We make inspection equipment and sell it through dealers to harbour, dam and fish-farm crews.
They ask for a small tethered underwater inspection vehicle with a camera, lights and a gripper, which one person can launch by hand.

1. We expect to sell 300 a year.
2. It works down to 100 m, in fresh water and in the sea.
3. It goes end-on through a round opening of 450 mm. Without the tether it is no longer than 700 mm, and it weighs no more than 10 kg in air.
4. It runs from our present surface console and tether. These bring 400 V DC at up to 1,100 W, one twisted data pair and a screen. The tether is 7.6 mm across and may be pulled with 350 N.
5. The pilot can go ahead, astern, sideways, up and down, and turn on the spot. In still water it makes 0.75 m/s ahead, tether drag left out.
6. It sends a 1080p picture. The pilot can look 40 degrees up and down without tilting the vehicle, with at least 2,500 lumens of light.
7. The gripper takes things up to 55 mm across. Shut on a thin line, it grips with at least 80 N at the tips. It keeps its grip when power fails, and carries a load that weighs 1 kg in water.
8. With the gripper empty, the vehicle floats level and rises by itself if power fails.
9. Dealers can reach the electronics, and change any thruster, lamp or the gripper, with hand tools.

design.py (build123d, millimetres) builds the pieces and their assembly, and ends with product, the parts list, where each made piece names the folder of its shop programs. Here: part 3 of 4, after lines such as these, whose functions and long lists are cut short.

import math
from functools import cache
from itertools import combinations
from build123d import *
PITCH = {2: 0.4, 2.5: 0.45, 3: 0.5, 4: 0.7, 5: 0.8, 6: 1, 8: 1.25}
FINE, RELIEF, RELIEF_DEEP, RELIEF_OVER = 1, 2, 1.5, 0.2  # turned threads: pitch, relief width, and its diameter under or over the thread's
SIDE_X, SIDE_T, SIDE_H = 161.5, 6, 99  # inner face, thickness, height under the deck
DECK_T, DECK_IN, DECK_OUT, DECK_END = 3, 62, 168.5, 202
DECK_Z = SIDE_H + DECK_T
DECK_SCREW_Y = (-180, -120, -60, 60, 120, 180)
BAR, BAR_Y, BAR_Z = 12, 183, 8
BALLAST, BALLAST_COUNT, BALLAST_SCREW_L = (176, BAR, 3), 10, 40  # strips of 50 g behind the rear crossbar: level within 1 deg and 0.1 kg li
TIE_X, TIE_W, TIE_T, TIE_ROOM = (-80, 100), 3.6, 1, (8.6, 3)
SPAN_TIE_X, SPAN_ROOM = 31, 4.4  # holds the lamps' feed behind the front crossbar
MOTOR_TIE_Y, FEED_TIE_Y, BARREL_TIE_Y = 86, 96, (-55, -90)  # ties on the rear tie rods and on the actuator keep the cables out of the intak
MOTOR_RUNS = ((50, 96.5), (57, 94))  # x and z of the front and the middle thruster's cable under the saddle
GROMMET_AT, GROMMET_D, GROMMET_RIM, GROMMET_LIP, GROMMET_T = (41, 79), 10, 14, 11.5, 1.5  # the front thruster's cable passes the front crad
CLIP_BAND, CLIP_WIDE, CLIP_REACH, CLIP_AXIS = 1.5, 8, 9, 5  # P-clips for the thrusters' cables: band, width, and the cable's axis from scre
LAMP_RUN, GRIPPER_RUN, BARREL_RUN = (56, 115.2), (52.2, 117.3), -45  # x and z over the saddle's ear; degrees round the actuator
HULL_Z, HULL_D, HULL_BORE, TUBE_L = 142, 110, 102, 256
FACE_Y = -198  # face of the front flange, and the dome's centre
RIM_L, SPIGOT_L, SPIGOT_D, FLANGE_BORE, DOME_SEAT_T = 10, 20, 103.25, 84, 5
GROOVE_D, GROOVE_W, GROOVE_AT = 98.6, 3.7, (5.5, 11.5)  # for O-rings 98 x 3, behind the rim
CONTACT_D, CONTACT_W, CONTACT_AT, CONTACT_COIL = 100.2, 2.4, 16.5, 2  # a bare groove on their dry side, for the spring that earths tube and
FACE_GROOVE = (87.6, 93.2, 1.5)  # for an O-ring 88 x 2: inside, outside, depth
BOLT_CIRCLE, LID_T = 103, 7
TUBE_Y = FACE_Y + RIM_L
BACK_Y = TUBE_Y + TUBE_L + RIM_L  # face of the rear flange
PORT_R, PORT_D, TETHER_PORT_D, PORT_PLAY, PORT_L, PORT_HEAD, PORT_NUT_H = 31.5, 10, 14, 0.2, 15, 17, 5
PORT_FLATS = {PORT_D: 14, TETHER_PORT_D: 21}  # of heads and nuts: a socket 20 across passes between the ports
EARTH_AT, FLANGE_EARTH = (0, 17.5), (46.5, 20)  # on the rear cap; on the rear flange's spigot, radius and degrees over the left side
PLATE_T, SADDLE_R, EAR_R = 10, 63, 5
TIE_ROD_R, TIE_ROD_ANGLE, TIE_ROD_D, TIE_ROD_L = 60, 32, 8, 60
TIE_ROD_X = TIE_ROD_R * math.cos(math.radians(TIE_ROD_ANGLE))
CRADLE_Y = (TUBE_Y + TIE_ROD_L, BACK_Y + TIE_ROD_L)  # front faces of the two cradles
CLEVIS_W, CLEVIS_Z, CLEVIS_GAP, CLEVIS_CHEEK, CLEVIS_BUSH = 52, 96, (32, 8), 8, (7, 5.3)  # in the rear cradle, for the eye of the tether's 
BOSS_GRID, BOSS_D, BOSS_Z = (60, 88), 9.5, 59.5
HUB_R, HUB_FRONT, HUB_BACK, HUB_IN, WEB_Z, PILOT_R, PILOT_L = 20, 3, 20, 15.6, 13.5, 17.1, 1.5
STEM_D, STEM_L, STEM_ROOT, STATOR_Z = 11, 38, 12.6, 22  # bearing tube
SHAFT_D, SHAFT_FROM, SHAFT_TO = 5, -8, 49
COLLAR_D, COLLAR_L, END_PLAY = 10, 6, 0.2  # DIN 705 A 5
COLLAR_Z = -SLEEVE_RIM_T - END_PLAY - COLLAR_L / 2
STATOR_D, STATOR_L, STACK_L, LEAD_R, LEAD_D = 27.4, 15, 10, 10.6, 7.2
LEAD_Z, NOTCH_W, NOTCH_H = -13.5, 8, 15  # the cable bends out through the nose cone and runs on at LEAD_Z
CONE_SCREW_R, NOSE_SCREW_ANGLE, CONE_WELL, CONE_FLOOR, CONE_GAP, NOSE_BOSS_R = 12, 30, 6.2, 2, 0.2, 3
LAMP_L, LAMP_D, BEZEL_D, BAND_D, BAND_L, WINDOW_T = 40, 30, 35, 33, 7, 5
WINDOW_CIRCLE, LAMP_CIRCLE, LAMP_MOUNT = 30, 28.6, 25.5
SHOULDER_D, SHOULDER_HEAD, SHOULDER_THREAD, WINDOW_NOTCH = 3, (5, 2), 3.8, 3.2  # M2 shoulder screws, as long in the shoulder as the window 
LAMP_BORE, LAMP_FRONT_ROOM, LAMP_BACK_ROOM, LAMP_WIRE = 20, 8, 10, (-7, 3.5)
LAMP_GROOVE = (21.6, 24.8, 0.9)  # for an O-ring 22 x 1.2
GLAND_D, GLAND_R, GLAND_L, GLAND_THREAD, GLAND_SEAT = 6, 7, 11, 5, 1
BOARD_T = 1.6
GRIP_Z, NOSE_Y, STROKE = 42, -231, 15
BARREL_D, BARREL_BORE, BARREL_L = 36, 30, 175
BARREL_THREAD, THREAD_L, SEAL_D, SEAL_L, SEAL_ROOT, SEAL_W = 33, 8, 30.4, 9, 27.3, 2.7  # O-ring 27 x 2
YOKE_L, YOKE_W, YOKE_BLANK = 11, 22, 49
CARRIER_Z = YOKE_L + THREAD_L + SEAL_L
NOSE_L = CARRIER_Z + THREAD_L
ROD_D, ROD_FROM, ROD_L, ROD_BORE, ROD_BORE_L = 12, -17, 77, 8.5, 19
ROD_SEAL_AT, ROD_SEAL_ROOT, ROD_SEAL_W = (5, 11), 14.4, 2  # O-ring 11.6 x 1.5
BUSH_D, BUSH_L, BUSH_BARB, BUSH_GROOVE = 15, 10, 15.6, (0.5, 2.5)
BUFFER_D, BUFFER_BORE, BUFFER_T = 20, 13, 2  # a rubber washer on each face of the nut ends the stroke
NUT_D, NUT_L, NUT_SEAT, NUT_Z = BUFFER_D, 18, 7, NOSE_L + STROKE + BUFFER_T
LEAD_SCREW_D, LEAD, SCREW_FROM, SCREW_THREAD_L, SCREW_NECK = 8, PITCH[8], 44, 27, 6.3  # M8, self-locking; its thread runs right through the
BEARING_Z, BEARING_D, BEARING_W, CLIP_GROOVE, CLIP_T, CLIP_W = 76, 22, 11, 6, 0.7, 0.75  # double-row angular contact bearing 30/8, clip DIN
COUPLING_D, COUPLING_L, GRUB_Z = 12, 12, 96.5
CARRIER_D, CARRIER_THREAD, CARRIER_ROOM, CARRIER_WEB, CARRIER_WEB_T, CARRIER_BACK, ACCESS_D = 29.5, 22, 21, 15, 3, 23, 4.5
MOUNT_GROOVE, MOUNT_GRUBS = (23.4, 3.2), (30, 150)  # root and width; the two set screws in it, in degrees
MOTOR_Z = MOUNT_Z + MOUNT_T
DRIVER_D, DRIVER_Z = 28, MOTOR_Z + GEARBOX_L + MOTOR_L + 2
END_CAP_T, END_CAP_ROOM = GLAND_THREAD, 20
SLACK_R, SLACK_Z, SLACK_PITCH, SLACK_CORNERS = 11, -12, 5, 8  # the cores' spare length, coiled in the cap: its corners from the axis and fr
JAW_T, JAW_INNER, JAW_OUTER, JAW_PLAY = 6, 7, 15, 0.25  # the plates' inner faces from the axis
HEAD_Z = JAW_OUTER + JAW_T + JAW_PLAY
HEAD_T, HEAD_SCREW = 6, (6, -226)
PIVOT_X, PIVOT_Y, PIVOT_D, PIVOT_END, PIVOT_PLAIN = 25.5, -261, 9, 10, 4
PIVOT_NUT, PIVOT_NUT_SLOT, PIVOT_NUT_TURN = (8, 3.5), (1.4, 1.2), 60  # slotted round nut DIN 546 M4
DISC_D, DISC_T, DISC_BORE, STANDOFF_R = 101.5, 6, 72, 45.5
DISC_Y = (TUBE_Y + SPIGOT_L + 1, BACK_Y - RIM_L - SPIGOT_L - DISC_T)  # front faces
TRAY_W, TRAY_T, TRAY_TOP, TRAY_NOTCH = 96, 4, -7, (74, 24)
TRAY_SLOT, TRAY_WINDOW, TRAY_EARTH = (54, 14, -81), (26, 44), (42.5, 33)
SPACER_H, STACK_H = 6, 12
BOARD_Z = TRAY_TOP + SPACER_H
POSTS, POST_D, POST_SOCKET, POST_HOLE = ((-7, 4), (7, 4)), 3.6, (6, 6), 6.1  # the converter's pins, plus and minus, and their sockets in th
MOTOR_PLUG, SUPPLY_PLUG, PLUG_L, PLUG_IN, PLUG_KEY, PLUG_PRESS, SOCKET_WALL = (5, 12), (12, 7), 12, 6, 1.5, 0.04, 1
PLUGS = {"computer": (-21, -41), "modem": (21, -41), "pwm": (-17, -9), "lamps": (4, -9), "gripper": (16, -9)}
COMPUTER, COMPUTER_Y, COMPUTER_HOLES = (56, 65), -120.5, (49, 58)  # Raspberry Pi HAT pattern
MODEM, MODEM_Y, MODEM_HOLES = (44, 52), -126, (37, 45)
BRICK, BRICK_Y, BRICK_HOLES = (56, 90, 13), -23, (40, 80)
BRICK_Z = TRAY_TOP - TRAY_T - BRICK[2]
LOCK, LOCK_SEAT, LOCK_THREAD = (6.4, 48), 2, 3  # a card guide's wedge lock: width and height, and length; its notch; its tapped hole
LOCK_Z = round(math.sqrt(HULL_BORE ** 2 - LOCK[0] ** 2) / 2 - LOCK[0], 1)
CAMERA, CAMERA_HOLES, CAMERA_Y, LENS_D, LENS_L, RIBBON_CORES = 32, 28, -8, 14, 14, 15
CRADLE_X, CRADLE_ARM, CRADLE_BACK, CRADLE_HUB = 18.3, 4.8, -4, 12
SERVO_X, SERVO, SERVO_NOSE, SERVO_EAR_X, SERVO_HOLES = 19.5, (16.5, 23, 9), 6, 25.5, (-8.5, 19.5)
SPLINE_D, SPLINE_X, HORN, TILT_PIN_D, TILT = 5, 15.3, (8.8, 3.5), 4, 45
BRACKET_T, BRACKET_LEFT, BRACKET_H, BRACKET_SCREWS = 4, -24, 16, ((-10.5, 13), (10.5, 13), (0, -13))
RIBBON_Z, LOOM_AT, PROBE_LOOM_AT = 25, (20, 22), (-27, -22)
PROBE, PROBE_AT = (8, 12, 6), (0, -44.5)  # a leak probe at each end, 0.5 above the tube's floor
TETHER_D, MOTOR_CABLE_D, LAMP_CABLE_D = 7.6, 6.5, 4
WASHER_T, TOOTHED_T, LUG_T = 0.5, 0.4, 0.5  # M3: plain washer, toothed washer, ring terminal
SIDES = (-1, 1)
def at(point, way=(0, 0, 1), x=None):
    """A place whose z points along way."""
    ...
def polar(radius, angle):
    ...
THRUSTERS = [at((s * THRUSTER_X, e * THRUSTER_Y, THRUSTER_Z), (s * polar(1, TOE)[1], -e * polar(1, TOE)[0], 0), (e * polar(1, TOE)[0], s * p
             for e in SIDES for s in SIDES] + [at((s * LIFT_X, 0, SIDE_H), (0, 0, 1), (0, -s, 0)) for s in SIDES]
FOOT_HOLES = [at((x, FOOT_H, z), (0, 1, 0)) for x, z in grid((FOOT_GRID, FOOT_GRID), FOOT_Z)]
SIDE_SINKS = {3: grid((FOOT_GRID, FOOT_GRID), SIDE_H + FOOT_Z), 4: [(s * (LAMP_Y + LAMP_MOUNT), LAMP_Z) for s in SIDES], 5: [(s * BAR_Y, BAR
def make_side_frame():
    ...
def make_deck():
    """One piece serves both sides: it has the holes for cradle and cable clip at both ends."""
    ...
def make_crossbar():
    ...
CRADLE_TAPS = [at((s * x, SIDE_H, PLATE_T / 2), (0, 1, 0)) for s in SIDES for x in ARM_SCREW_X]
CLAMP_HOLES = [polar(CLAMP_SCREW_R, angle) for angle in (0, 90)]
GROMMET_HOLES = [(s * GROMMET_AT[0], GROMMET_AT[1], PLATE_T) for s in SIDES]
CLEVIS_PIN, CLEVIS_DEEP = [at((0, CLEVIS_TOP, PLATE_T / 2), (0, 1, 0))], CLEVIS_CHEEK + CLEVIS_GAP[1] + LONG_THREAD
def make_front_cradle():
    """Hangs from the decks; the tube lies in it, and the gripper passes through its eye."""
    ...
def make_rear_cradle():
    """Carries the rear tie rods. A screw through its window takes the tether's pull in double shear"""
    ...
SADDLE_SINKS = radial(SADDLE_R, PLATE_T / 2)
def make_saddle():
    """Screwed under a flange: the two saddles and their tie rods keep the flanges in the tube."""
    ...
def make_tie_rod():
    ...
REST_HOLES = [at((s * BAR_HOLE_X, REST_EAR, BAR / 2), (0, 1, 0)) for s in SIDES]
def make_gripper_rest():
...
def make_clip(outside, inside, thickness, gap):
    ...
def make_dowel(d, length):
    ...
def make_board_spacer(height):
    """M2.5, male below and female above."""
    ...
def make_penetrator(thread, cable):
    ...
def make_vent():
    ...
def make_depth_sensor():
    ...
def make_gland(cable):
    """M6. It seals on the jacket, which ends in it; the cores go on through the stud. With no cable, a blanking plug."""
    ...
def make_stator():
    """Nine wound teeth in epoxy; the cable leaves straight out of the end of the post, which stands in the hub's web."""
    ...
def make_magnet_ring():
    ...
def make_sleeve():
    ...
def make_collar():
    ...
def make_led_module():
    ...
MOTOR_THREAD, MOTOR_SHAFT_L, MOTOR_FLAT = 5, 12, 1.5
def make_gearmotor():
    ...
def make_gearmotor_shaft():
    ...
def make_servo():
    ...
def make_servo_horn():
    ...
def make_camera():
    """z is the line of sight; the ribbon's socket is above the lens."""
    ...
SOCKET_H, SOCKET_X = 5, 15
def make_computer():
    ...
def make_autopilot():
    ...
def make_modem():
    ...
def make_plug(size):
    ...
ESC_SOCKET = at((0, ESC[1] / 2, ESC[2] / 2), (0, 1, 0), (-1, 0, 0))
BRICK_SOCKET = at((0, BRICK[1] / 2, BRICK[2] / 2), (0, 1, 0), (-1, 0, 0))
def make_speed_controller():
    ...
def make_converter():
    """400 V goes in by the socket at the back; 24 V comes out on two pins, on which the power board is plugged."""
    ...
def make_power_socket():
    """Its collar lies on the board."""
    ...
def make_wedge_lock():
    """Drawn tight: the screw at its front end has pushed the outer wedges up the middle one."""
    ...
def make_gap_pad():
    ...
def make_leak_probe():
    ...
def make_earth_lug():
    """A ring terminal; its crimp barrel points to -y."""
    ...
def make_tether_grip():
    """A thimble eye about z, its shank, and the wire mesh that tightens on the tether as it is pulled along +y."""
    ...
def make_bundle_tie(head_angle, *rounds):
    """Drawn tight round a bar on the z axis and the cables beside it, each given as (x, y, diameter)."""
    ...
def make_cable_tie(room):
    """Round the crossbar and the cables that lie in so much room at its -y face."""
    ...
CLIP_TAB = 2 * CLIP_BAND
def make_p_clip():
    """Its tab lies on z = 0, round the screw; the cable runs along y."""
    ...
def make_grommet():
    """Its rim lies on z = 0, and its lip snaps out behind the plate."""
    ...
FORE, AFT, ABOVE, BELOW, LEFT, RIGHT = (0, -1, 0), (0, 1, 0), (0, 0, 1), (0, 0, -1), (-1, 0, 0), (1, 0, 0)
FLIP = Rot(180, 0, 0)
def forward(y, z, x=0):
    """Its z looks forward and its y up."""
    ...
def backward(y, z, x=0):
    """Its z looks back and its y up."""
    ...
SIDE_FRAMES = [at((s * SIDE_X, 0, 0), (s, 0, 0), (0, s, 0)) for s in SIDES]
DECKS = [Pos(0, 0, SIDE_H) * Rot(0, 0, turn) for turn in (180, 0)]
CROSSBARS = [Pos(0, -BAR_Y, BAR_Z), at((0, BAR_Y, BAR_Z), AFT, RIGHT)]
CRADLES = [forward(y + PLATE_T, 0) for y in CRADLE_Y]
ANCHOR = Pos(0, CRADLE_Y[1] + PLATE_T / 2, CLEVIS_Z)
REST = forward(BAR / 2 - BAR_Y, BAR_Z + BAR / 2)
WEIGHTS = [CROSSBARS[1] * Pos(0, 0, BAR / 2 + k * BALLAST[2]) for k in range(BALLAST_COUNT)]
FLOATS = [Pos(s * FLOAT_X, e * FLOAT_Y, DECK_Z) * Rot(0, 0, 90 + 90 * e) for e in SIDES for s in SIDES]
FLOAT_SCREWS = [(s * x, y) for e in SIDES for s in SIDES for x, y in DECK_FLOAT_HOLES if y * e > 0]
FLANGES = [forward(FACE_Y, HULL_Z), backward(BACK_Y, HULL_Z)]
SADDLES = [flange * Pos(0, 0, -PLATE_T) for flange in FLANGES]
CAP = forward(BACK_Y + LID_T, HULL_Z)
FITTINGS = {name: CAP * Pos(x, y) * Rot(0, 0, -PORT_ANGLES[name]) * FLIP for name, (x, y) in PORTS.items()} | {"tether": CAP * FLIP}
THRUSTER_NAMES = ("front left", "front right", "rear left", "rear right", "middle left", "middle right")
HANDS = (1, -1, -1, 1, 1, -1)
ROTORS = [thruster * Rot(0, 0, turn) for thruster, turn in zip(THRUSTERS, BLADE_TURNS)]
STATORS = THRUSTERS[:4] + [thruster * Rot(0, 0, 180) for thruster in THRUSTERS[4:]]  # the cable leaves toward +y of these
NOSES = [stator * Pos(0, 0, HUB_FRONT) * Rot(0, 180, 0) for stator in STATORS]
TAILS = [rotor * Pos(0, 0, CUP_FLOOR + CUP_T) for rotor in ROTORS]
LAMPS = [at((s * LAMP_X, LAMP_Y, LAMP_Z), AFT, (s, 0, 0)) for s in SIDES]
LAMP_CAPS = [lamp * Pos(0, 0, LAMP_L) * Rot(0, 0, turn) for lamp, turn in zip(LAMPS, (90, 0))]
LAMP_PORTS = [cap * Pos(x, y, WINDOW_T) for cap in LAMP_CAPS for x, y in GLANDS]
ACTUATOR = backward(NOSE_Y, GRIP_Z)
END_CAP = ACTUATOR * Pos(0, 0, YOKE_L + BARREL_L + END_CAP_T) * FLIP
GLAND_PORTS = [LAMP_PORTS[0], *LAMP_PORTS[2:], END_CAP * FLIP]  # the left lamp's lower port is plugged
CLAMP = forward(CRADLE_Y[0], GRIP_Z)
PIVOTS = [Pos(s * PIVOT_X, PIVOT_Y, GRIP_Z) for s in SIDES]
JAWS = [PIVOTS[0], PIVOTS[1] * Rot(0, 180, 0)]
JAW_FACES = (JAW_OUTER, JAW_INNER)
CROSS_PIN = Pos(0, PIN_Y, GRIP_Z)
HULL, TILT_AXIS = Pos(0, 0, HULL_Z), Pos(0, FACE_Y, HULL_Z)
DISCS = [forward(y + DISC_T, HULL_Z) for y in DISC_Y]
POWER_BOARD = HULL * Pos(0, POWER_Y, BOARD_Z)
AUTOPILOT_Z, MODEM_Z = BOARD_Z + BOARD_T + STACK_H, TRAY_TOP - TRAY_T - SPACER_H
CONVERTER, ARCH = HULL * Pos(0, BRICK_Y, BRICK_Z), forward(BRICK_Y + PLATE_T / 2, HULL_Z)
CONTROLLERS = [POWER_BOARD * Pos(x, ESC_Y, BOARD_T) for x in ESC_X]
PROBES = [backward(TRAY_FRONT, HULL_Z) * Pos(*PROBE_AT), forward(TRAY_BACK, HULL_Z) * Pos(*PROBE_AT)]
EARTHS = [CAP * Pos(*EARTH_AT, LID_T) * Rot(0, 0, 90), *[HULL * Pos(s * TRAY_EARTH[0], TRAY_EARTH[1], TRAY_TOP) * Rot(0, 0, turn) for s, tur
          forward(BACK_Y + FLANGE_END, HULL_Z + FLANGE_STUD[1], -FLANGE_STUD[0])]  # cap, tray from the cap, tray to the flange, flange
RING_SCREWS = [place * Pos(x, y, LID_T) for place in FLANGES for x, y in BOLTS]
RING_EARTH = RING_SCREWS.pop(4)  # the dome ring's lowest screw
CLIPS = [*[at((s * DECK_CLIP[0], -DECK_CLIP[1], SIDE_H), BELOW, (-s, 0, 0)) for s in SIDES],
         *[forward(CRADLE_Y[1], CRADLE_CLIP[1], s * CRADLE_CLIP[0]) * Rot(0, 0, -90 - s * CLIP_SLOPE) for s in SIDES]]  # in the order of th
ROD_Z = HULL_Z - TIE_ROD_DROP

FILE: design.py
MOTOR_TIES = [backward(MOTOR_TIE_Y, ROD_Z, -TIE_ROD_X), forward(MOTOR_TIE_Y, ROD_Z, TIE_ROD_X)]
FEED_ON_BARREL = polar((BARREL_D + LAMP_CABLE_D) / 2, BARREL_RUN)


def on_rod(d, *runs):
    """A tie rod and the cables beside it, as seen by their tie."""
    return (0, 0, TIE_ROD_D), *[(x - TIE_ROD_X, z - ROD_Z, d) for x, z in runs]


# ---------------------------------------------------------------- cables

def lay(d, finish, *corners, end_on="frame"):
    """A cable along straight runs, bent at each corner to 3.3 diameters."""
    points = [Vector(corner) for corner in corners]
    runs = [(b - a).normalized() for a, b in zip(points, points[1:])]
    through = [(points[0], runs[0])]
    for corner, before, after in zip(points[1:], runs, runs[1:]):
        turn = math.radians(before.get_angle(after))
        reach = BEND * d * math.tan(turn / 2)
        if (corner - before * reach - through[-1][0]).dot(before) > 1:
            through.append((corner - before * reach, before))
        through.append((corner + after * reach, after))
    through = through[:-1] if (points[-1] - through[-1][0]).length < 1 else through
    through.append((points[-1], runs[-1]))
    bodies = ["frame"] * (len(through) - 1) + [end_on]
    return {"d": d, "finish": finish, "through": [[body, [round(v, 3) for v in p], [round(v, 4) for v in way]] for body, (p, way) in zip(bodies, through)]}


def spot(place, x=0, y=0, z=0):
    return tuple((place * Pos(x, y, z)).position)


def in_hull(*corners):
    return [(x, y, HULL_Z + z) for x, y, z in corners]


def plug(name, height=0):
    return spot(POWER_BOARD, *PLUGS[name], BOARD_T + height)


BEND = 3.3
WET_Y, DRY_Y = BACK_Y + LID_T + PORT_HEAD, BACK_Y + LID_T - PORT_L  # the two ends of a penetrator
BLACK = "black rubber"


def motor_cable(k):
    """Straight out of the stator, through the nose cone's notch, and by its grommet, clip and tie to its penetrator."""
    s, (x, z), turn = SIDES[k % 2], PORTS[THRUSTER_NAMES[k]], WET_Y + 23
    notch = spot(STATORS[k], 0, LEAD_R, -1)
    front, middle = ([(s * run_x, y, run_z) for y in (BACK_Y - 20, turn)] for run_x, run_z in MOTOR_RUNS)
    if k < 2:
        grommet = [(s * GROMMET_AT[0], CRADLE_Y[0] + y, GROMMET_AT[1]) for y in (-50, 24)]
        way = [notch, spot(STATORS[k], 0, 29, -19.4), *grommet, *[spot(CLIPS[k], CLIP_REACH, s * y, CLIP_AXIS) for y in (-24, 12)], (s * 41, 16, 91), *front]
    elif k < 4:
        way = [notch, *[spot(CLIPS[k], CLIP_REACH, s * y, CLIP_AXIS) for y in (30.5, -26.5)]]
    else:
        way = [spot(STATORS[k], 0, LEAD_R, LEAD_Z), (s * 47, 0, 87), *middle]
    return lay(MOTOR_CABLE_D, BLACK, spot(STATORS[k], 0, LEAD_R, WEB_Z), *way, (x, way[-1][1], HULL_Z + z), (x, DRY_Y, HULL_Z + z))


PLUG_BACK = SOCKET_WALL + PLUG_L


def motor_leads(k):
    """The three phases in their sleeve, from the penetrator to their plug."""
    x, z = PORTS[THRUSTER_NAMES[k]]
    return lay(3.6, BLACK, *in_hull((x, DRY_Y, z), (x, DRY_Y - 12, z)), *[spot(CONTROLLERS[k] * ESC_SOCKET, z=PLUG_BACK + out) for out in (12, 0)])

def cables():
    lamps, gripper = ((x, HULL_Z + z) for x, z in (PORTS["lamps"], PORTS["gripper"]))
    left_in, right_out, right_in, gripper_in = (spot(port, z=GLAND_SEAT) for port in GLAND_PORTS)
    near, far, behind = -BAR_Y - BAR / 2 - 2.2, -BAR_Y - BAR / 2 - 6.4, -BAR_Y + BAR / 2 + SPAN_ROOM / 2
    loop, over, bight = left_in[1] - GLAND_SEAT + GLAND_L + 14, BAR_Z + BAR / 2 + 2.6, near - 6 * LAMP_CABLE_D
    brick_z, probe_y = BRICK_Z + BRICK[2] / 2, (TRAY_FRONT + PROBE[2] / 2, TRAY_BACK - PROBE[2] / 2)
    computer_z, autopilot_z, modem_z = BOARD_Z + BOARD_T + 3, AUTOPILOT_Z + BOARD_T + 3, MODEM_Z - BOARD_T - 3
    stack_front, stack_back, modem_back = COMPUTER_Y - COMPUTER[1] / 2, COMPUTER_Y + COMPUTER[1] / 2, MODEM_Y + MODEM[1] / 2
    ribbon_y, lug_y = FACE_Y + CAMERA_Y - BOARD_T - 1.2, BACK_Y - TOOTHED_T - 1.4
    return [
        # Tether: a bight with 40 mm of slack, then through its grip; it runs on for 100 m to its plug on the surface console
        lay(TETHER_D, "yellow rubber", (0, DRY_Y, HULL_Z), (0, WET_Y + 13, HULL_Z), (0, 135, 162), (0, 181, 162), (0, 187, CLEVIS_Z), (0, 346, CLEVIS_Z),
            (50, 351, 131), (136, 350, 131), (195, 344, 120.5), (223, 338, 112)),
        *[motor_cable(k) for k in range(6)],
        # Lamps: the feed is cut to length, and spans from its tie behind the crossbar straight to the right lamp
        lay(LAMP_CABLE_D, BLACK, (lamps[0], DRY_Y, lamps[1]), (lamps[0], WET_Y + 14, lamps[1]), (59, WET_Y + 14, 168), *[(LAMP_RUN[0], y, LAMP_RUN[1]) for y in (WET_Y + 14, 56)],
            (44, 32, 101), (23, 10, 88), *[(FEED_ON_BARREL[0], y, GRIP_Z + FEED_ON_BARREL[1]) for y in (BARREL_TIE_Y[0] + 28, BARREL_TIE_Y[1] - 8)], (19, -120, 12),
            (15, -144, 9), (13, behind, 11), (SPAN_TIE_X + 5, behind, 11), (46, -166, 15), (98, -160, 19), (right_in[0], loop, right_in[2]), right_in),
        # The link to the left one; its spare length is hanked in front of the crossbar, under both ties
        lay(LAMP_CABLE_D, BLACK, right_out, (right_out[0], loop + 12, right_out[2]), (132.5, loop + 12, 4.5), (135, -174, over), (135, near, over), (116, near, over), (105, near, 11.8), (SPAN_TIE_X, near - TIE_T, 10.5), (-60, near, 4.4),
            *[(-153, y, z) for y, z in ((near, 4.4), (bight, over))], (-132, bight, over), (-110, far, 6), (-80, far, 9), *[(s * 35, far - TIE_T, 18) for s in SIDES], (110, far, 7.5),
            (132, bight, over), *[(153, y, z) for y, z in ((bight, over), (near, 4.4))], (75, near, 4.4), (45, far - TIE_T, 5), (-20, far - TIE_T, 10), (-50, near, 11.8),
            (-84, near, 11.8), (-99, near, 19), (-114, loop - 4, 26), (left_in[0], loop + 3, left_in[2]), left_in),
        # Gripper: the jacket ends in the actuator's gland
        lay(LAMP_CABLE_D, BLACK, (gripper[0], DRY_Y, gripper[1]), (gripper[0], WET_Y + 20, gripper[1]), (57, WET_Y + 20, 148),
            *[(GRIPPER_RUN[0], y, GRIPPER_RUN[1]) for y in (WET_Y + 20, 60)], (40, 42, 98.5), (14, 24, 82), (0, 4, GRIP_Z), gripper_in),
        # Its cores go on to the board on the motor: 24 V, return, pulses. Their coil lets the cap stand off the barrel while they are soldered
        *[lay(1.2, finish, *[spot(GLAND_PORTS[3], *polar(0.7, angle), z) for z in (GLAND_SEAT, -8)],
              *[spot(GLAND_PORTS[3], *polar(SLACK_R, angle - 90 * k), SLACK_Z - SLACK_PITCH * k / 4) for k in range(SLACK_CORNERS)],
              *[spot(ACTUATOR, 0, pad, DRIVER_Z + BOARD_T + z) for z in (4, 0)])
          for finish, angle, pad in (("red rubber", 60, 3), (BLACK, 180, 0.5), ("white rubber", 300, -3))],
        *[lay(2.6, "red rubber", spot(port, z=GLAND_SEAT), spot(port, z=-WINDOW_T - LAMP_BACK_ROOM + BOARD_T)) for port in GLAND_PORTS[:3]],
        *[lay(1.2, finish, spot(lamp, LAMP_WIRE[0], y, LAMP_L - LAMP_BACK_ROOM + BOARD_T), spot(lamp, LAMP_WIRE[0], y, LAMP_FRONT_ROOM - BOARD_T))
          for lamp in LAMPS for y, finish in ((-1, "red rubber"), (1, BLACK))],
        # In the hull: the tether's 400 V pair, data pair and screen
        lay(3.5, "red rubber", *in_hull((0, DRY_Y, 0), (0, DRY_Y - 8, 0)), *[spot(CONVERTER * BRICK_SOCKET, z=PLUG_BACK + out) for out in (8, 0)]),
        lay(2, "blue rubber", *in_hull((2, DRY_Y, 0), (2, DRY_Y - 4, 0), (12, 53, -9), (17, 36, brick_z), (35, 28, brick_z), (35, modem_back + 26, brick_z), (12, modem_back + 8, modem_z), (12, modem_back, modem_z))),
        lay(1.5, "green rubber", *in_hull((0, DRY_Y, 2), (0, DRY_Y - 7, 2), (16, DRY_Y - 7, EARTH_AT[1]), (16, BACK_Y - 7, EARTH_AT[1]), (13, lug_y, EARTH_AT[1]), (8, lug_y, EARTH_AT[1]))),
        # The tray is earthed from the same lug
        lay(1.5, "green rubber", *in_hull((8, lug_y, EARTH_AT[1]), (14, lug_y, EARTH_AT[1] - 3), (17, BACK_Y - 9, 11), (12, 58, -1), (12, 42, -5)),
            *[spot(EARTHS[1], 0, -out, TOOTHED_T + 1.4) for out in (18, 8)]),
        # And the rear flange from the tray
        lay(1.5, "green rubber", *[spot(EARTHS[2], 0, -out, TOOTHED_T + 1.4) for out in (8, 15)], spot(EARTHS[2], 0, -15, 12.5),
            *[spot(EARTHS[3], 0, -out, TOOTHED_T + 1.4) for out in (13.4, 8)]),
        *[motor_leads(k) for k in range(6)],
        *[lay(3, BLACK, *in_hull((PORTS[name][0], DRY_Y, PORTS[name][1]), (PORTS[name][0], 56, PORTS[name][1]), (PLUGS[name][0], 30, 24)), plug(name, 23.4), plug(name))
          for name in ("lamps", "gripper")],
        lay(2.5, "red rubber", plug("computer"), plug("computer", 17), *in_hull((-SOCKET_X, stack_back + 5, computer_z), (-SOCKET_X, stack_back, computer_z))),
        lay(2, "red rubber", plug("modem"), plug("modem", 13), *in_hull((21, TRAY_SLOT[2], 14), (21, TRAY_SLOT[2], -14), (4, modem_back + 6, modem_z), (4, modem_back, modem_z))),
        lay(3, "blue rubber", *in_hull((-SOCKET_X + 2, modem_back, modem_z), (-SOCKET_X + 2, TRAY_SLOT[2] + 4, modem_z), (SOCKET_X, TRAY_SLOT[2] + 4, computer_z), (SOCKET_X, stack_back, computer_z))),
        lay(3.5, "grey rubber", plug("pwm"), plug("pwm", 24), *in_hull((-SOCKET_X, stack_back + 10, autopilot_z), (-SOCKET_X, stack_back, autopilot_z))),
        lay(2, "white rubber", *in_hull((PORTS["depth"][0], DRY_Y, PORTS["depth"][1]), (PORTS["depth"][0], 50, PORTS["depth"][1]), (-4, 10, 30), (-4, -40, 30), (SOCKET_X, stack_back + 26, 30),
                                        (SOCKET_X, stack_back + 8, autopilot_z), (SOCKET_X, stack_back, autopilot_z))),
        # The two spiral-wrapped looms behind the camera: to the servo and to the front leak probe; then the servo's return
        *[lay(3, "white rubber", *in_hull((s * SOCKET_X, stack_front, autopilot_z), (s * LOOM_AT[0], TRAY_FRONT + 1, LOOM_AT[1]), (s * LOOM_AT[0], DISC_Y[0] - 11, LOOM_AT[1]), *end))
          for s, end in ((1, ((31, FACE_Y + 12, 13), (31, FACE_Y + 12, SERVO[2] / 2))),
                         (-1, ((-30, DISC_Y[0] - 13, 6), *[(PROBE_LOOM_AT[0], y, PROBE_LOOM_AT[1]) for y in (DISC_Y[0] - 13, TRAY_FRONT + 12)],
                               (-16, probe_y[0], PROBE_AT[1] + 2), (-PROBE[0] / 2, probe_y[0], PROBE_AT[1] + 2))))],
        lay(1.2, BLACK, *in_hull((SOCKET_X + 2, stack_front, autopilot_z - 1), (LOOM_AT[0] + 1.5, TRAY_FRONT + 1, LOOM_AT[1] - 1.6), (LOOM_AT[0] + 1.5, DISC_Y[0] - 6, LOOM_AT[1] - 1.6),
                                 (31, FACE_Y + 15, 12), (31, FACE_Y + 15, SERVO[2] / 2))),
        # From one leak probe to the other, through the heat shoe's hollow
        lay(1.5, "white rubber", *in_hull((PROBE[0] / 2, probe_y[0], PROBE_AT[1] + 2), *[(15, y, -38) for y in probe_y], (PROBE[0] / 2, probe_y[1], PROBE_AT[1] + 2))),
        *[lay(1, "white plastic", *in_hull((x, stack_front, computer_z), (x, stack_front - 5, computer_z), (x, stack_front - 5, RIBBON_Z), (x, DISC_Y[0] - 6, RIBBON_Z),
                                           (x, FACE_Y + 14, 38), (x, FACE_Y - 4, 35), (x, ribbon_y, 27), (x, ribbon_y, CAMERA / 2 - 1)), end_on="camera")
          for x in range(-(RIBBON_CORES // 2), RIBBON_CORES // 2 + 1)],
    ]


if __name__ == "__main__":
    assembly = Compound(children=[
        *[place * make_side_frame() for place in SIDE_FRAMES],  # Side frame
        *[place * make_deck() for place in DECKS],  # Deck
        *[place * make_crossbar() for place in CROSSBARS],  # Crossbar
        CRADLES[0] * make_front_cradle(),  # Front cradle-1
        CRADLES[1] * make_rear_cradle(),  # Rear cradle-1
        ANCHOR * make_tether_grip(),  # Tether grip-1
        ANCHOR * Pos(0, 0, -CLEVIS_GAP[1] / 2) * make_ring(*CLEVIS_BUSH, CLEVIS_GAP[1]),  # Clevis bush-1
        REST * make_gripper_rest(),  # Gripper rest-1
        *[place * make_ballast() for place in WEIGHTS],  # Ballast
        *[side * Pos(x, y, SIDE_T) * make_sunk_screw(5, 16) for side in SIDE_FRAMES for x, y in SIDE_SINKS[5]],  # Crossbar screw
        *[deck * Pos(SIDE_X + SIDE_T / 2, y, DECK_T) * make_sunk_screw(3, 10) for deck in DECKS for y in DECK_SCREW_Y],  # Deck screw
        *[cradle * tap * Pos(0, 0, DECK_T) * make_sunk_screw(3, 10) for cradle in CRADLES for tap in CRADLE_TAPS],  # Cradle screw
        CRADLES[1] * CLEVIS_PIN[0] * make_cap_screw(5, 25),  # Clevis screw-1
        *[REST * hole * make_cap_screw(4, 12) for hole in REST_HOLES],  # Rest screw
        *[WEIGHTS[-1] * Pos(*hole) * make_cap_screw(4, BALLAST_SCREW_L) for hole in BALLAST_HOLES],  # Ballast screw
        *[CROSSBARS[0] * Pos(x, 0) * make_cable_tie(TIE_ROOM[0]) for x in TIE_X],  # Cable tie
        CROSSBARS[0] * Pos(SPAN_TIE_X, 0) * Rot(0, 0, 180) * make_cable_tie(SPAN_ROOM),  # Span tie-1
        *[CRADLES[0] * Pos(*hole) * make_grommet() for hole in GROMMET_HOLES],  # Grommet
        *[place * make_p_clip() for place in CLIPS],  # P-clip
        *[place * Pos(0, 0, CLIP_TAB) * make_cap_screw(3, 6) for place in CLIPS[:2]],  # Deck clip screw
        *[place * Pos(0, 0, CLIP_TAB) * make_cap_screw(3, 10) for place in CLIPS[2:]],  # Cradle clip screw
        *[place * make_bundle_tie(0, *on_rod(MOTOR_CABLE_D, *MOTOR_RUNS)) for place in MOTOR_TIES],  # Motor cable tie
        forward(FEED_TIE_Y, ROD_Z, TIE_ROD_X) * make_bundle_tie(-30, *on_rod(LAMP_CABLE_D, LAMP_RUN, GRIPPER_RUN)),  # Feed tie-1
        *[forward(y, GRIP_Z) * make_bundle_tie(-120, (0, 0, BARREL_D), (*FEED_ON_BARREL, LAMP_CABLE_D)) for y in BARREL_TIE_Y],  # Barrel tie

        *[place * make_float_cover() for place in FLOATS],  # Float cover
        *[place * make_foam_core() for place in FLOATS],  # Foam core
        *[at((x, y, DECK_Z + BOSS_Z), BELOW) * make_insert(4) for x, y in FLOAT_SCREWS],  # Float insert
        *[at((x, y, SIDE_H), BELOW) * make_cap_screw(4, 70) for x, y in FLOAT_SCREWS],  # Float screw

        *[place * make_duct() for place in THRUSTERS],  # Duct
        *[place * hole * make_insert(3) for place in THRUSTERS for hole in FOOT_HOLES],  # Foot insert
        *[place * hole * Pos(0, 0, DECK_T) * make_sunk_screw(3, 8) for place in THRUSTERS[:4] for hole in FOOT_HOLES],  # Foot screw
        *[place * hole * Pos(0, 0, SIDE_T) * make_sunk_screw(3, 10) for place in THRUSTERS[4:] for hole in FOOT_HOLES],  # Long foot screw
        *[place * end * make_sleeve() for place in THRUSTERS for end in (FLIP, Pos(0, 0, STEM_L))],  # Sleeve bearing
        *[place * make_stator() for place in STATORS],  # Stator
        *[place * make_magnet_ring() for place in ROTORS],  # Magnet ring
        *[place * make_rotor_base() for place in ROTORS],  # Rotor base
        *[place * make_thruster_shaft() for place in ROTORS],  # Thruster shaft
        *[place * Pos(0, 0, COLLAR_Z) * make_collar() for place in THRUSTERS],  # Shaft collar
        *[place * at((SHAFT_RUN / 2 + 3, 0, COLLAR_Z), RIGHT) * make_set_screw(3, 3) for place in THRUSTERS],  # Collar screw
        *[place * make_nose_cone() for place in NOSES],  # Nose cone
        *[place * at((x, y, HUB_FRONT - PILOT_L - CONE_FLOOR), BELOW) * make_tapping_screw(2.9, 9.5) for place in THRUSTERS for x, y in NOSE_SCREWS],  # Nose screw
        *[place * make_right_propeller() for place, hand in zip(ROTORS, HANDS) if hand > 0],  # Right-hand propeller
        *[place * make_left_propeller() for place, hand in zip(ROTORS, HANDS) if hand < 0],  # Left-hand propeller
        *[place * make_tail_cone() for place in TAILS],  # Tail cone
        *[place * Pos(x, y, PILOT_L + CONE_FLOOR) * make_cap_screw(3, 10) for place in TAILS for x, y in TAIL_SCREWS],  # Propeller screw

        backward(TUBE_Y, HULL_Z) * make_tube(),  # Tube-1
        FLANGES[0] * make_front_flange(),  # Front flange-1
        FLANGES[1] * make_rear_flange(),  # Rear flange-1
        *[place * Pos(0, 0, -RIM_L - z) * make_o_ring(98, 3) for place in FLANGES for z in GROOVE_AT],  # Flange O-ring
        *[place * Pos(0, 0, -RIM_L - CONTACT_AT) * make_o_ring(CONTACT_D, CONTACT_COIL) for place in FLANGES],  # Contact spring
        *[place * Pos(0, 0, -FACE_GROOVE[2] / 2) * make_o_ring(88, 2) for place in FLANGES],  # Face O-ring
        FLANGES[0] * make_dome(),  # Dome-1
        FLANGES[0] * make_dome_ring(),  # Dome ring-1
        CAP * make_rear_cap(),  # Rear cap-1
        *[place * make_cap_screw(3, 12) for place in RING_SCREWS],  # Ring screw
        RING_EARTH * Pos(0, 0, TOOTHED_T) * make_cap_screw(3, 12),  # Ring earth screw-1
        *[place * make_saddle() for place in SADDLES],  # Saddle
        *[place * sink * make_sunk_screw(3, 14) for place in SADDLES for sink in SADDLE_SINKS],  # Saddle screw
        *[backward(y - TIE_ROD_L, ROD_Z, s * TIE_ROD_X) * make_tie_rod() for y in CRADLE_Y for s in SIDES],  # Tie rod
        *[forward(y - TIE_ROD_L - PLATE_T, ROD_Z, s * TIE_ROD_X) * make_cap_screw(3, 16) for y in CRADLE_Y for s in SIDES],  # Tie rod screw
        *[backward(y + PLATE_T, ROD_Z, s * TIE_ROD_X) * make_cap_screw(3, 16) for y in CRADLE_Y for s in SIDES],  # Tie rod screw
        *[FITTINGS[name] * make_penetrator(PORT_D, MOTOR_CABLE_D) for name in THRUSTER_NAMES],  # Thruster penetrator
        *[FITTINGS[name] * make_penetrator(PORT_D, LAMP_CABLE_D) for name in ("lamps", "gripper")],  # Small penetrator
        FITTINGS["tether"] * make_penetrator(TETHER_PORT_D, TETHER_D),  # Tether penetrator-1
        FITTINGS["vent"] * make_vent(),  # Vent-1
        FITTINGS["depth"] * make_depth_sensor(),  # Depth sensor-1
        *[FITTINGS[name] * Pos(0, 0, 0.575) * make_o_ring(11, 1.5) for name in PORTS],  # Port O-ring
        FITTINGS["tether"] * Pos(0, 0, 0.575) * make_o_ring(15, 1.5),  # Tether O-ring-1
        *[FITTINGS[name] * Pos(0, 0, -LID_T) * Rot(180, 0, 30) * make_nut(PORT_D, PORT_FLATS[PORT_D], PORT_NUT_H) for name in PORTS],  # Port nut
        CAP * Pos(0, 0, LID_T) * make_nut(TETHER_PORT_D, PORT_FLATS[TETHER_PORT_D], 7),  # Tether nut-1
        *[place * make_ring(6, 3.2, TOOTHED_T) for place in (*EARTHS, RING_EARTH)],  # Toothed washer
        *[place * Pos(0, 0, TOOTHED_T) * make_earth_lug() for place in EARTHS],  # Earth lug
        *[place * Pos(0, 0, TOOTHED_T + LUG_T) * make_cap_screw(3, 4) for place in EARTHS],  # Earth screw

        DISCS[0] * make_front_disc(),  # Front disc-1
        DISCS[1] * make_rear_disc(),  # Rear disc-1
        HULL * Pos(0, 0, TRAY_TOP - TRAY_T) * make_tray(),  # Tray-1
        *[backward(TRAY_FRONT, HULL_Z + z, x) * make_tray_standoff() for x, z in STANDOFFS],  # Tray standoff
        *[DISCS[0] * Pos(x, y, DISC_T) * make_sunk_screw(3, 12) for x, y in STANDOFFS],  # Disc screw
        CONVERTER * make_converter(),  # Converter-1
        CONVERTER * BRICK_SOCKET * make_plug(SUPPLY_PLUG),  # Supply plug-1
        forward(BRICK_Y, HULL_Z) * make_heat_shoe(),  # Heat shoe-1
        forward(BRICK_Y, HULL_Z) * make_gap_pad(),  # Gap pad-1
        *[HULL * Pos(x, y, TRAY_TOP) * make_cap_screw(3, 25) for x, y in BRICK_SCREWS],  # Converter screw
        POWER_BOARD * make_power_board(),  # Power board-1
        *[POWER_BOARD * Pos(x, y, BOARD_T) * make_power_socket() for x, y in POSTS],  # Power socket
        *[place * make_speed_controller() for place in CONTROLLERS],  # Speed controller
        *[place * ESC_SOCKET * make_plug(MOTOR_PLUG) for place in CONTROLLERS],  # Motor plug
        ARCH * make_arch(),  # Arch-1
        *[ARCH * tap * Pos(0, 0, TRAY_T) * make_cap_screw(3, 10) for tap in ARCH_TAPS],  # Arch screw
        HULL * Pos(0, BRICK_Y, LOCK_Z) * make_wedge_lock(),  # Wedge lock-1
        ARCH * LOCK_HOLE[0] * make_cap_screw(2.5, 12),  # Lock screw-1
        HULL * Pos(0, COMPUTER_Y, BOARD_Z) * make_computer(),  # Computer-1
        HULL * Pos(0, COMPUTER_Y, AUTOPILOT_Z) * make_autopilot(),  # Autopilot-1
        HULL * Pos(0, MODEM_Y, MODEM_Z) * Rot(0, 180, 0) * make_modem(),  # Modem-1
        *[HULL * Pos(x, y, TRAY_TOP) * make_board_spacer(SPACER_H) for x, y in TRAY_TAPS[:8]],  # Board spacer
        *[HULL * Pos(x, y, TRAY_TOP - TRAY_T) * FLIP * make_board_spacer(SPACER_H) for x, y in TRAY_TAPS[8:]],  # Board spacer
        *[HULL * Pos(x, y, BOARD_Z + BOARD_T) * make_board_spacer(STACK_H) for x, y in TRAY_TAPS[4:8]],  # Stack spacer
        *[HULL * Pos(x, y, BOARD_Z + BOARD_T) * make_cap_screw(2.5, 6) for x, y in TRAY_TAPS[:4]],  # Board screw
        *[HULL * Pos(x, y, AUTOPILOT_Z + BOARD_T) * make_cap_screw(2.5, 6) for x, y in TRAY_TAPS[4:8]],  # Board screw
        *[HULL * Pos(x, y, MODEM_Z - BOARD_T) * FLIP * make_cap_screw(2.5, 6) for x, y in TRAY_TAPS[8:]],  # Board screw
        *[place * make_leak_probe() for place in PROBES],  # Leak probe
        *[place * Pos(0, 0, PROBE[2]) * make_cap_screw(3, 10) for place in PROBES],  # Probe screw

        TILT_AXIS * make_servo_bracket(),  # Servo bracket-1
        *[DISCS[0] * Pos(x, y, DISC_T + BRACKET_T) * make_cap_screw(3, 10) for x, y in BRACKET_SCREWS],  # Bracket screw
        TILT_AXIS * make_servo(),  # Tilt servo-1
        TILT_AXIS * at((SPLINE_X, 0, 0), RIGHT, ABOVE) * make_servo_horn(),  # Servo horn-1
        *[TILT_AXIS * at((SERVO_EAR_X + SERVO_EAR_T, y, 0), RIGHT) * make_tapping_screw(2.2, 6.5) for y in SERVO_HOLES],  # Servo screw
        TILT_AXIS * make_camera_cradle(),  # Camera cradle-1
        TILT_AXIS * at((CRADLE_X - CRADLE_ARM, 0, 0), LEFT) * make_cap_screw(2, 6),  # Horn screw-1
        TILT_AXIS * at((BRACKET_LEFT, 0, 0), RIGHT) * make_dowel(TILT_PIN_D, TILT_PIN_L),  # Tilt pin-1
        forward(FACE_Y + CAMERA_Y, HULL_Z) * make_camera(),  # Camera-1
        *[TILT_AXIS * place * Pos(0, 0, BOARD_T) * make_tapping_screw(2.2, 6.5) for place in CAMERA_SCREWS],  # Camera screw

        *[place * make_lamp_body() for place in LAMPS],  # Lamp body
        *[place * Pos(0, 0, -WINDOW_T) * make_lamp_window() for place in LAMPS],  # Lamp window
        *[place * make_lamp_cap() for place in LAMP_CAPS],  # Lamp cap
        *[place * Pos(0, 0, REFLECTOR_PLAY) * make_reflector() for place in LAMPS],  # Reflector
        *[place * Pos(0, 0, LAMP_FRONT_ROOM) * FLIP * make_led_module() for place in LAMPS],  # LED module
        *[place * Pos(0, 0, LAMP_L - LAMP_BACK_ROOM) * make_lamp_board() for place in LAMPS],  # Lamp board
        *[place * Pos(0, 0, z) * make_o_ring(22, 1.2) for place in LAMPS for z in (LAMP_GROOVE[2] / 2, LAMP_L - LAMP_GROOVE[2] / 2)],  # Lamp O-ring
        *[place * at((x, y, -WINDOW_T), BELOW) * make_shoulder_screw() for place in LAMPS for x, y in WINDOW_SCREWS],  # Window screw
        *[place * Pos(x, y, LAMP_L + WINDOW_T) * make_cap_screw(2, 8) for place in LAMPS for x, y in LAMP_SCREWS],  # Lamp screw
        *[place * make_gland(LAMP_CABLE_D) for place in GLAND_PORTS],  # Cable gland
        LAMP_PORTS[1] * make_gland(0),  # Blanking plug-1
        *[place * Pos(0, 0, LAMP_MOUNT) * make_lamp_foot() for place in LAMPS],  # Lamp foot

        *[place * at((LAMP_STANDS_OFF + SIDE_T, 0, LAMP_MOUNT), RIGHT) * make_sunk_screw(4, 16) for place in LAMPS],  # Lamp foot screw

        CLAMP * make_gripper_clamp(),  # Gripper clamp-1
        *[CLAMP * Pos(x, y, PLATE_T) * make_cap_screw(3, 16) for x, y in CLAMP_HOLES],  # Clamp fixing screw
        CLAMP * CLAMP_TAP[0] * make_cap_screw(4, 20),  # Clamp screw-1
        ACTUATOR * make_actuator_nose(),  # Actuator nose-1
        ACTUATOR * Pos(0, 0, YOKE_L) * make_actuator_barrel(),  # Actuator barrel-1
        END_CAP * make_actuator_cap(),  # Actuator cap-1
        *[place * make_o_ring(27, 2) for place in (ACTUATOR * Pos(0, 0, YOKE_L + SEAL_AT), END_CAP * Pos(0, 0, END_CAP_T + SEAL_AT))],  # Barrel O-ring
        *[ACTUATOR * Pos(0, 0, z) * make_o_ring(11.6, 1.5) for z in ROD_SEAL_AT],  # Rod O-ring
        ACTUATOR * Pos(0, 0, NOSE_L - BUSH_L) * make_rod_bush(),  # Rod bush-1
        ACTUATOR * make_push_rod(),  # Push rod-1
        ACTUATOR * make_drive_nut(),  # Drive nut-1
        *[ACTUATOR * Pos(0, 0, z) * make_ring(BUFFER_D, BUFFER_BORE, BUFFER_T) for z in (NUT_Z - BUFFER_T, NUT_Z + NUT_L)],  # Stroke buffer
        ACTUATOR * make_lead_screw(),  # Lead screw-1
        ACTUATOR * make_screw_carrier(),  # Screw carrier-1
        ACTUATOR * Pos(0, 0, BEARING_Z) * make_ring(12.5, LEAD_SCREW_D, BEARING_W),  # Bearing inner ring-1
        ACTUATOR * Pos(0, 0, BEARING_Z) * make_ring(BEARING_D, 12.6, BEARING_W),  # Bearing outer ring-1
        ACTUATOR * Pos(0, 0, BEARING_Z - CLIP_T) * make_clip(12, CLIP_GROOVE, CLIP_T, 5.2),  # Screw clip-1
        ACTUATOR * Pos(0, 0, CIRCLIP_Z) * make_clip(CIRCLIP_D, 18.6, 1, 5),  # Bearing circlip-1
        ACTUATOR * make_motor_mount(),  # Motor mount-1
        *[ACTUATOR * tap * Pos(0, 0, (MOUNT_GROOVE[0] - CARRIER_D) / 2 + 3) * make_set_screw(3, 3) for tap in CARRIER_TAPS],  # Mount screw
        ACTUATOR * Pos(0, 0, MOTOR_Z) * make_gearmotor(),  # Gearmotor-1
        ACTUATOR * Pos(0, 0, MOTOR_Z) * make_gearmotor_shaft(),  # Gearmotor shaft-1
        *[ACTUATOR * sink * make_sunk_screw(3, 10) for sink in MOUNT_SINKS],  # Motor screw
        ACTUATOR * at((0, MOTOR_FLAT + 4, GRUB_Z), AFT) * make_set_screw(3, 4),  # Coupling screw-1
        ACTUATOR * Pos(0, 0, DRIVER_Z) * make_gripper_board(),  # Gripper board-1
        *[Pos(0, PIVOT_Y, GRIP_Z + z) * make_head_plate() for z in (-HEAD_Z - HEAD_T, HEAD_Z)],  # Head plate
        *[ACTUATOR * tap * Pos(0, 0, HEAD_T) * make_cap_screw(3, 12) for tap in YOKE_TAPS],  # Head screw
        *[place * make_pivot_pin() for place in PIVOTS],  # Pivot pin
        *[place * at((0, 0, e * (HEAD_Z + HEAD_T)), (0, 0, e)) * Rot(0, 0, s * PIVOT_NUT_TURN) * make_slotted_nut() for e in SIDES for s, place in zip(SIDES, PIVOTS)],  # Pivot nut
        *[PIVOTS[1] * at((0, 0, e * (JAW_INNER + JAW_T + JAW_PLAY / 2)), (0, 0, e)) * make_pivot_sleeve() for e in SIDES],  # Pivot sleeve
        *[jaw * Pos(0, 0, z) * make_jaw_plate() for jaw, face in zip(JAWS, JAW_FACES) for z in (-face - JAW_T, face)],  # Jaw plate
        *[JAWS[0] * Pos(x, y) * make_long_spacer() for x, y in JAW_HOLES],  # Long spacer
        *[JAWS[1] * Pos(x, y) * make_short_spacer() for x, y in JAW_HOLES],  # Short spacer
        *[jaw * at((x, y, e * (face + JAW_T)), (0, 0, e)) * make_ring(7, 3.2, WASHER_T) for jaw, face in zip(JAWS, JAW_FACES) for e in SIDES for x, y in JAW_HOLES],  # Jaw washer
        *[jaw * at((x, y, e * (face + JAW_T + WASHER_T)), (0, 0, e)) * make_cap_screw(3, 12) for jaw, face in zip(JAWS, JAW_FACES) for e in SIDES for x, y in JAW_HOLES],  # Jaw screw
        CROSS_PIN * make_cross_pin(),  # Cross pin-1
        *[CROSS_PIN * end * make_ring(7, 3.2, WASHER_T) for end in PIN_ENDS],  # Cross pin washer
        *[CROSS_PIN * end * Pos(0, 0, WASHER_T) * make_cap_screw(3, 6) for end in PIN_ENDS],  # Cross pin screw
    ])

    def made(material, finish, **more):
        return {"material": material, "finish": finish, **more}

    def bought(name, finish="stainless steel", **more):
        return {"bought": name, "finish": finish, **more}

    def thread(male, d, pitch, start, end):
        """start and end: two points, or two places along z."""
        start, end = ((0, 0, v) if isinstance(v, (int, float)) else v for v in (start, end))
        return {"male": male, "d": d, "pitch": pitch, "from": start, "to": end}

    def some(piece, *numbers):
        return [f"{piece}-{n}" for n in numbers]

    def run(piece, count, first=1):
        return some(piece, *range(first, first + count))

    def put(copies, way=None, travel=40, **more):
        return {"put": [copies] if isinstance(copies, str) else copies, **({"from": way, "travel": travel} if way else {}), **more}

    def group(name, *steps):
        return {"group": name, "steps": list(steps)}

    def toward(place, way=ABOVE):
        return [round(v, 6) for v in Vector(spot(place, *way)) - place.position]

    ALUMINIUM, STAINLESS, ACETAL = "aluminium 6061-T6", "stainless steel 316", "acetal (POM)"
    ANODISED, DARK, YELLOW, RUBBER = "#1c1c1f anodised", "#161618 plastic", "#fbd22c plastic", "black rubber"
    THRUSTER_MOTOR = "frameless brushless outrunner motor 2810, 9 epoxy-potted teeth and 12 coated magnets, 24 V 170 W"
    GEARMOTOR = "DC gear motor 25GA-370, 24 V 12 W, 20:1, 480 rpm, stall 3 A and 0.9 N m, gears for 0.8 N m momentary"
    THRUST_BEARING = "double-row angular contact ball bearing 30/8-2RS, 8 x 22 x 11, C0 2.6 kN"
    SERVO_NAME = "metal-geared micro servo 23 x 9 x 17, 5 V, 0.2 N m"
    port_thread = [thread(True, PORT_D, 1.5, 0, -PORT_L)]
    gland_thread = [thread(True, GLAND_D, PITCH[GLAND_D], 0, -GLAND_THREAD)]

    pieces = {
        **{name: made(ALUMINIUM, ANODISED) for name in (
            "Side frame", "Deck", "Crossbar", "Front cradle", "Rear cradle", "Saddle", "Tie rod", "Tube", "Front flange", "Rear flange", "Dome ring", "Rear cap", "Lamp body", "Lamp cap",
            "Gripper clamp", "Head plate", "Long spacer", "Short spacer", "Rotor base")},
        **{name: made(ACETAL, DARK) for name in ("Gripper rest", "Lamp foot", "Jaw plate", "Pivot sleeve", "Rod bush", "Front disc", "Rear disc")},
        **{name: made(ALUMINIUM, "aluminium") for name in ("Tray", "Arch")},
        **{name: made("PC", DARK) for name in ("Duct", "Nose cone", "Tail cone")},
        **{name: made("PC", YELLOW) for name in ("Right-hand propeller", "Left-hand propeller")},
        **{name: made("PA12", DARK) for name in ("Servo bracket", "Camera cradle")},
        **{name: made("FR4", "green plastic") for name in ("Power board", "Lamp board", "Gripper board")},
        "Thruster shaft": made(STAINLESS, "stainless steel"),
        "Ballast": made(STAINLESS, "black paint"),
        "Dome": made("acrylic", "clear"),
        "Lamp window": made("PC", "clear"),
        "Reflector": made(ALUMINIUM, "polished aluminium"),
        "Float cover": made("ASA", YELLOW),
        "Foam core": made("foam", "#d9c9a0 plastic"),  # rigid closed-cell polyurethane, not a soft foam
        "Heat shoe": made("aluminium 6063-T6", "aluminium"),
        "Tray standoff": made("brass C360", "brass", threads=[thread(True, 3, PITCH[3], STANDOFF_L + STANDOFF_STUD, STANDOFF_L + STANDOFF_PLAIN)]),
        # With 500 N on the rod at 100 m, cross pin and pivot pins bear about 70 MPa; at the current ceiling with a slick screw (880 N), under 120. 316 yields at 205
        "Cross pin": made(STAINLESS, "stainless steel"),
        "Pivot pin": made(STAINLESS, "stainless steel", threads=[thread(True, 4, PITCH[4], e * (HEAD_Z + PIVOT_END), e * (HEAD_Z + PIVOT_PLAIN)) for e in SIDES]),
        "Actuator nose": made(ALUMINIUM, ANODISED, threads=[thread(True, BARREL_THREAD, FINE, YOKE_L + RELIEF, YOKE_L + THREAD_L), thread(True, CARRIER_THREAD, FINE, CARRIER_Z + RELIEF, NOSE_L)]),
        "Actuator barrel": made(ALUMINIUM, ANODISED, threads=[thread(False, BARREL_THREAD, FINE, 0, THREAD_L + 1), thread(False, BARREL_THREAD, FINE, BARREL_L, BARREL_L - THREAD_L - 1)]),
        "Actuator cap": made(ALUMINIUM, ANODISED, threads=[thread(True, BARREL_THREAD, FINE, END_CAP_T + RELIEF, END_CAP_T + THREAD_L)]),
        "Screw carrier": made(ALUMINIUM, "aluminium", threads=[thread(False, CARRIER_THREAD, FINE, CARRIER_Z, NOSE_L)]),
        "Motor mount": made(ALUMINIUM, "aluminium"),
        "Push rod": made(STAINLESS, "stainless steel", threads=[thread(True, ROD_D, FINE, NUT_Z + 1, ROD_END)]),
        # Lead screw, nut and rod O-rings are greased for life with a PTFE-filled synthetic grease, NLGI 2, that spares nitrile and acetal
        "Drive nut": made("phosphor bronze", "bronze", threads=[thread(False, ROD_D, FINE, NUT_Z, NUT_Z + NUT_SEAT), thread(False, LEAD_SCREW_D, LEAD, NUT_Z + NUT_SEAT, NUT_Z + NUT_L)]),
        "Lead screw": made("stainless steel 303", "stainless steel", threads=[thread(True, LEAD_SCREW_D, LEAD, SCREW_FROM, SCREW_FROM + SCREW_THREAD_L)]),
    }
    for name, piece in pieces.items():
        piece["folder"] = name.lower().replace("-hand", "").replace(" ", "_")

    # All metric screws but the earth screws are A4-70 with a nylon locking patch: liquid threadlocker would craze the clear and moulded pieces
    # Those in the water go in with insulating marine grease, against corrosion in the bare threads; the dome ring's earth screw with a conductive one.
    pieces |= {name: bought(standard, material=STAINLESS) for name, standard in {
        "Crossbar screw": "ISO10642 M5x16", "Deck screw": "ISO10642 M3x10", "Cradle screw": "ISO10642 M3x10", "Clevis screw": "ISO4762 M5x25",
        "Rest screw": "ISO4762 M4x12", "Ballast screw": f"ISO4762 M4x{BALLAST_SCREW_L}", "Float screw": "ISO4762 M4x70", "Foot screw": "ISO10642 M3x8", "Long foot screw": "ISO10642 M3x10",
        "Collar screw": "ISO4026 M3x3", "Nose screw": "TAPPING 2.9x9.5", "Propeller screw": "ISO4762 M3x10", "Ring screw": "ISO4762 M3x12", "Saddle screw": "ISO10642 M3x14",
        "Tie rod screw": "ISO4762 M3x16", "Earth screw": "ISO4762 M3x4", "Disc screw": "ISO10642 M3x12", "Converter screw": "ISO4762 M3x25", "Board screw": "ISO4762 M2.5x6",
        "Bracket screw": "ISO4762 M3x10", "Probe screw": "ISO4762 M3x10", "Servo screw": "TAPPING 2.2x6.5", "Horn screw": "ISO4762 M2x6", "Tilt pin": "ISO2338 4x10", "Camera screw": "TAPPING 2.2x6.5",
        "Lamp screw": "ISO4762 M2x8", "Lamp foot screw": "ISO10642 M4x16", "Clamp fixing screw": "ISO4762 M3x16", "Clamp screw": "ISO4762 M4x20", "Motor screw": "ISO10642 M3x10",
        "Coupling screw": "ISO4026 M3x4", "Head screw": "ISO4762 M3x12", "Cross pin washer": "ISO7089 M3", "Jaw washer": "ISO7089 M3",
        "Jaw screw": "ISO4762 M3x12", "Cross pin screw": "ISO4762 M3x6", "Arch screw": "ISO4762 M3x10", "Lock screw": "ISO4762 M2.5x12",
        "Mount screw": "ISO4026 M3x3", "Ring earth screw": "ISO4762 M3x12", "Deck clip screw": "ISO4762 M3x6", "Cradle clip screw": "ISO4762 M3x10"}.items()}
    pieces |= {name: bought(standard, RUBBER, material="rubber NBR") for name, standard in {
        "Flange O-ring": "ORING 98x3", "Face O-ring": "ORING 88x2", "Port O-ring": "ORING 11x1.5", "Tether O-ring": "ORING 15x1.5", "Lamp O-ring": "ORING 22x1.2",
        "Barrel O-ring": "ORING 27x2", "Rod O-ring": "ORING 11.6x1.5"}.items()}
    pieces |= {
        "Float insert": bought("INSERT M4x8", "brass"),
        "Foot insert": bought("INSERT M3x4", "brass"),
        "Port nut": bought("bulkhead nut M10, 14 across flats", "aluminium", material=ALUMINIUM, grams=1.5, threads=[thread(False, PORT_D, 1.5, 0, PORT_NUT_H)]),
        "Pivot nut": bought("slotted round nut DIN 546 M4", material=STAINLESS, grams=1, threads=[thread(False, 4, PITCH[4], 0, PIVOT_NUT[1])]),
        "Tether nut": bought("ISO4035 M14", "aluminium", material=ALUMINIUM, grams=4),
        "Bearing inner ring": bought(THRUST_BEARING, "steel", material="bearing steel 100Cr6", grams=5),
        "Bearing outer ring": bought(THRUST_BEARING, "steel", material="bearing steel 100Cr6", grams=15),
        "Window screw": bought("socket shoulder screw M2, shoulder 3 x 5", material=STAINLESS, grams=0.6, threads=[thread(True, 2, PITCH[2], -WINDOW_T, -WINDOW_T - SHOULDER_THREAD)]),
        "Contact spring": bought("canted-coil contact spring, welded ring 100 x 2, tin-plated", "tin", material="stainless spring steel 301", grams=1.5, flexible=True),
        "Grommet": bought("rubber grommet for a 6.5 mm cable, hole 10, panel 10", RUBBER, material="rubber EPDM", grams=0.8),
        "P-clip": bought("nylon P-clip for a 6.5 mm cable", DARK, material="PA6", grams=0.6),
        "Screw clip": bought("DIN6799 6", "blackened steel", flexible=True),
        "Bearing circlip": bought("circlip DIN 472 22 x 1", "blackened steel", material="spring steel", grams=1, flexible=True),
        "Stroke buffer": bought("rubber washer 20 x 13 x 2, 70 Shore A", RUBBER, material="rubber NBR", grams=0.5),
        "Clevis bush": bought("spacer sleeve 7 x 5.3 x 8", material=STAINLESS, grams=1),
        "Tether grip": bought("single-eye cable grip for 6 to 9 mm, stainless mesh, breaks at 3 kN", material=STAINLESS, grams=18),
        **{name: bought(f"cable tie 3.6 x {length}", DARK, material="PA6", grams=length / 250, flexible=True)
           for name, length in (("Cable tie", 100), ("Span tie", 100), ("Motor cable tie", 100), ("Feed tie", 100), ("Barrel tie", 150))},
        "Toothed washer": bought("toothed lock washer DIN 6798 A 3.2", material="stainless spring steel 301", grams=0.06),
        "Earth lug": bought("ring terminal M3", "tin", material="copper", grams=0.3),
        "Sleeve bearing": bought("flanged polymer sleeve bearing 5 x 7 x 7, for water", "#c9c2a8 plastic", material=ACETAL, grams=0.3),
        "Shaft collar": bought("shaft collar DIN 705 A 5", material=STAINLESS, grams=2.6, threads=[thread(False, 3, PITCH[3], (COLLAR_D / 2, 0, 0), (SHAFT_D / 2 - 0.1, 0, 0))]),
        "Stator": bought(THRUSTER_MOTOR, "#30343a plastic", material="electrical steel M270-35A", grams=48),
        "Magnet ring": bought(THRUSTER_MOTOR, material="stainless steel 430", grams=34),
        "Thruster penetrator": bought("cable penetrator M10 for 6.5 mm, FKM compression seal", "red paint", material=ALUMINIUM, grams=9, threads=port_thread),
        "Small penetrator": bought("cable penetrator M10 for 4 mm, FKM compression seal", "red paint", material=ALUMINIUM, grams=10, threads=port_thread),
        "Tether penetrator": bought("cable penetrator M14 for 7.6 mm, FKM compression seal", "red paint", material=ALUMINIUM, grams=18, threads=[thread(True, TETHER_PORT_D, 2, 0, -PORT_L)]),
        "Vent": bought("enclosure vent M10 with its plug", ANODISED, material=ALUMINIUM, grams=9, threads=port_thread),
        "Depth sensor": bought("depth sensor M10, MS5837-30BA, 3.3 V", "red paint", material=ALUMINIUM, grams=8, threads=port_thread),
        "Cable gland": bought("underwater cable gland M6 for 4 mm, with its seals", ANODISED, material=ALUMINIUM, grams=3, threads=gland_thread),
        "Blanking plug": bought("blanking plug M6, with its seal", ANODISED, material=ALUMINIUM, grams=2, threads=gland_thread),
        "Converter": bought("potted DC-DC converter 400 V to 24 V 42 A, isolated, fused, current-limited, with input socket and output pins", DARK, material=ALUMINIUM, grams=190),
        "Power socket": bought("solder-in spring socket for a 3.6 mm pin, 70 A", "tin", material="copper", grams=1),
        "Supply plug": bought("keyed touch-proof crimp plug, 2 poles, 600 V 5 A", "white plastic", material="PA6", grams=1.5),
        "Motor plug": bought("keyed crimp plug, 3 poles, 12 A", "white plastic", material="PA6", grams=1.5),
        "Wedge lock": bought("wedge lock 6.4 x 48, three wedges, chromated, 350 N at 0.3 N m", "aluminium", material=ALUMINIUM, grams=7,
                             threads=[thread(False, 2.5, PITCH[2.5], 0, LOCK_THREAD)]),
        "Gap pad": bought("thermal gap pad 90 x 52 x 1.5, 3 W/mK, one face sticky, one of slip film", "#8fa3b8 rubber", material="silicone", grams=18),
        "Speed controller": bought("sensorless brushless speed controller module with motor socket, 24 V 20 A, reversible, current limit and stall cut-out", "#23408e plastic", material="FR4", grams=8),
        "Computer": bought("single-board computer 65 x 56 with Ethernet and camera port, 5 V 5 W", "#1d6b3a plastic", material="FR4", grams=36),
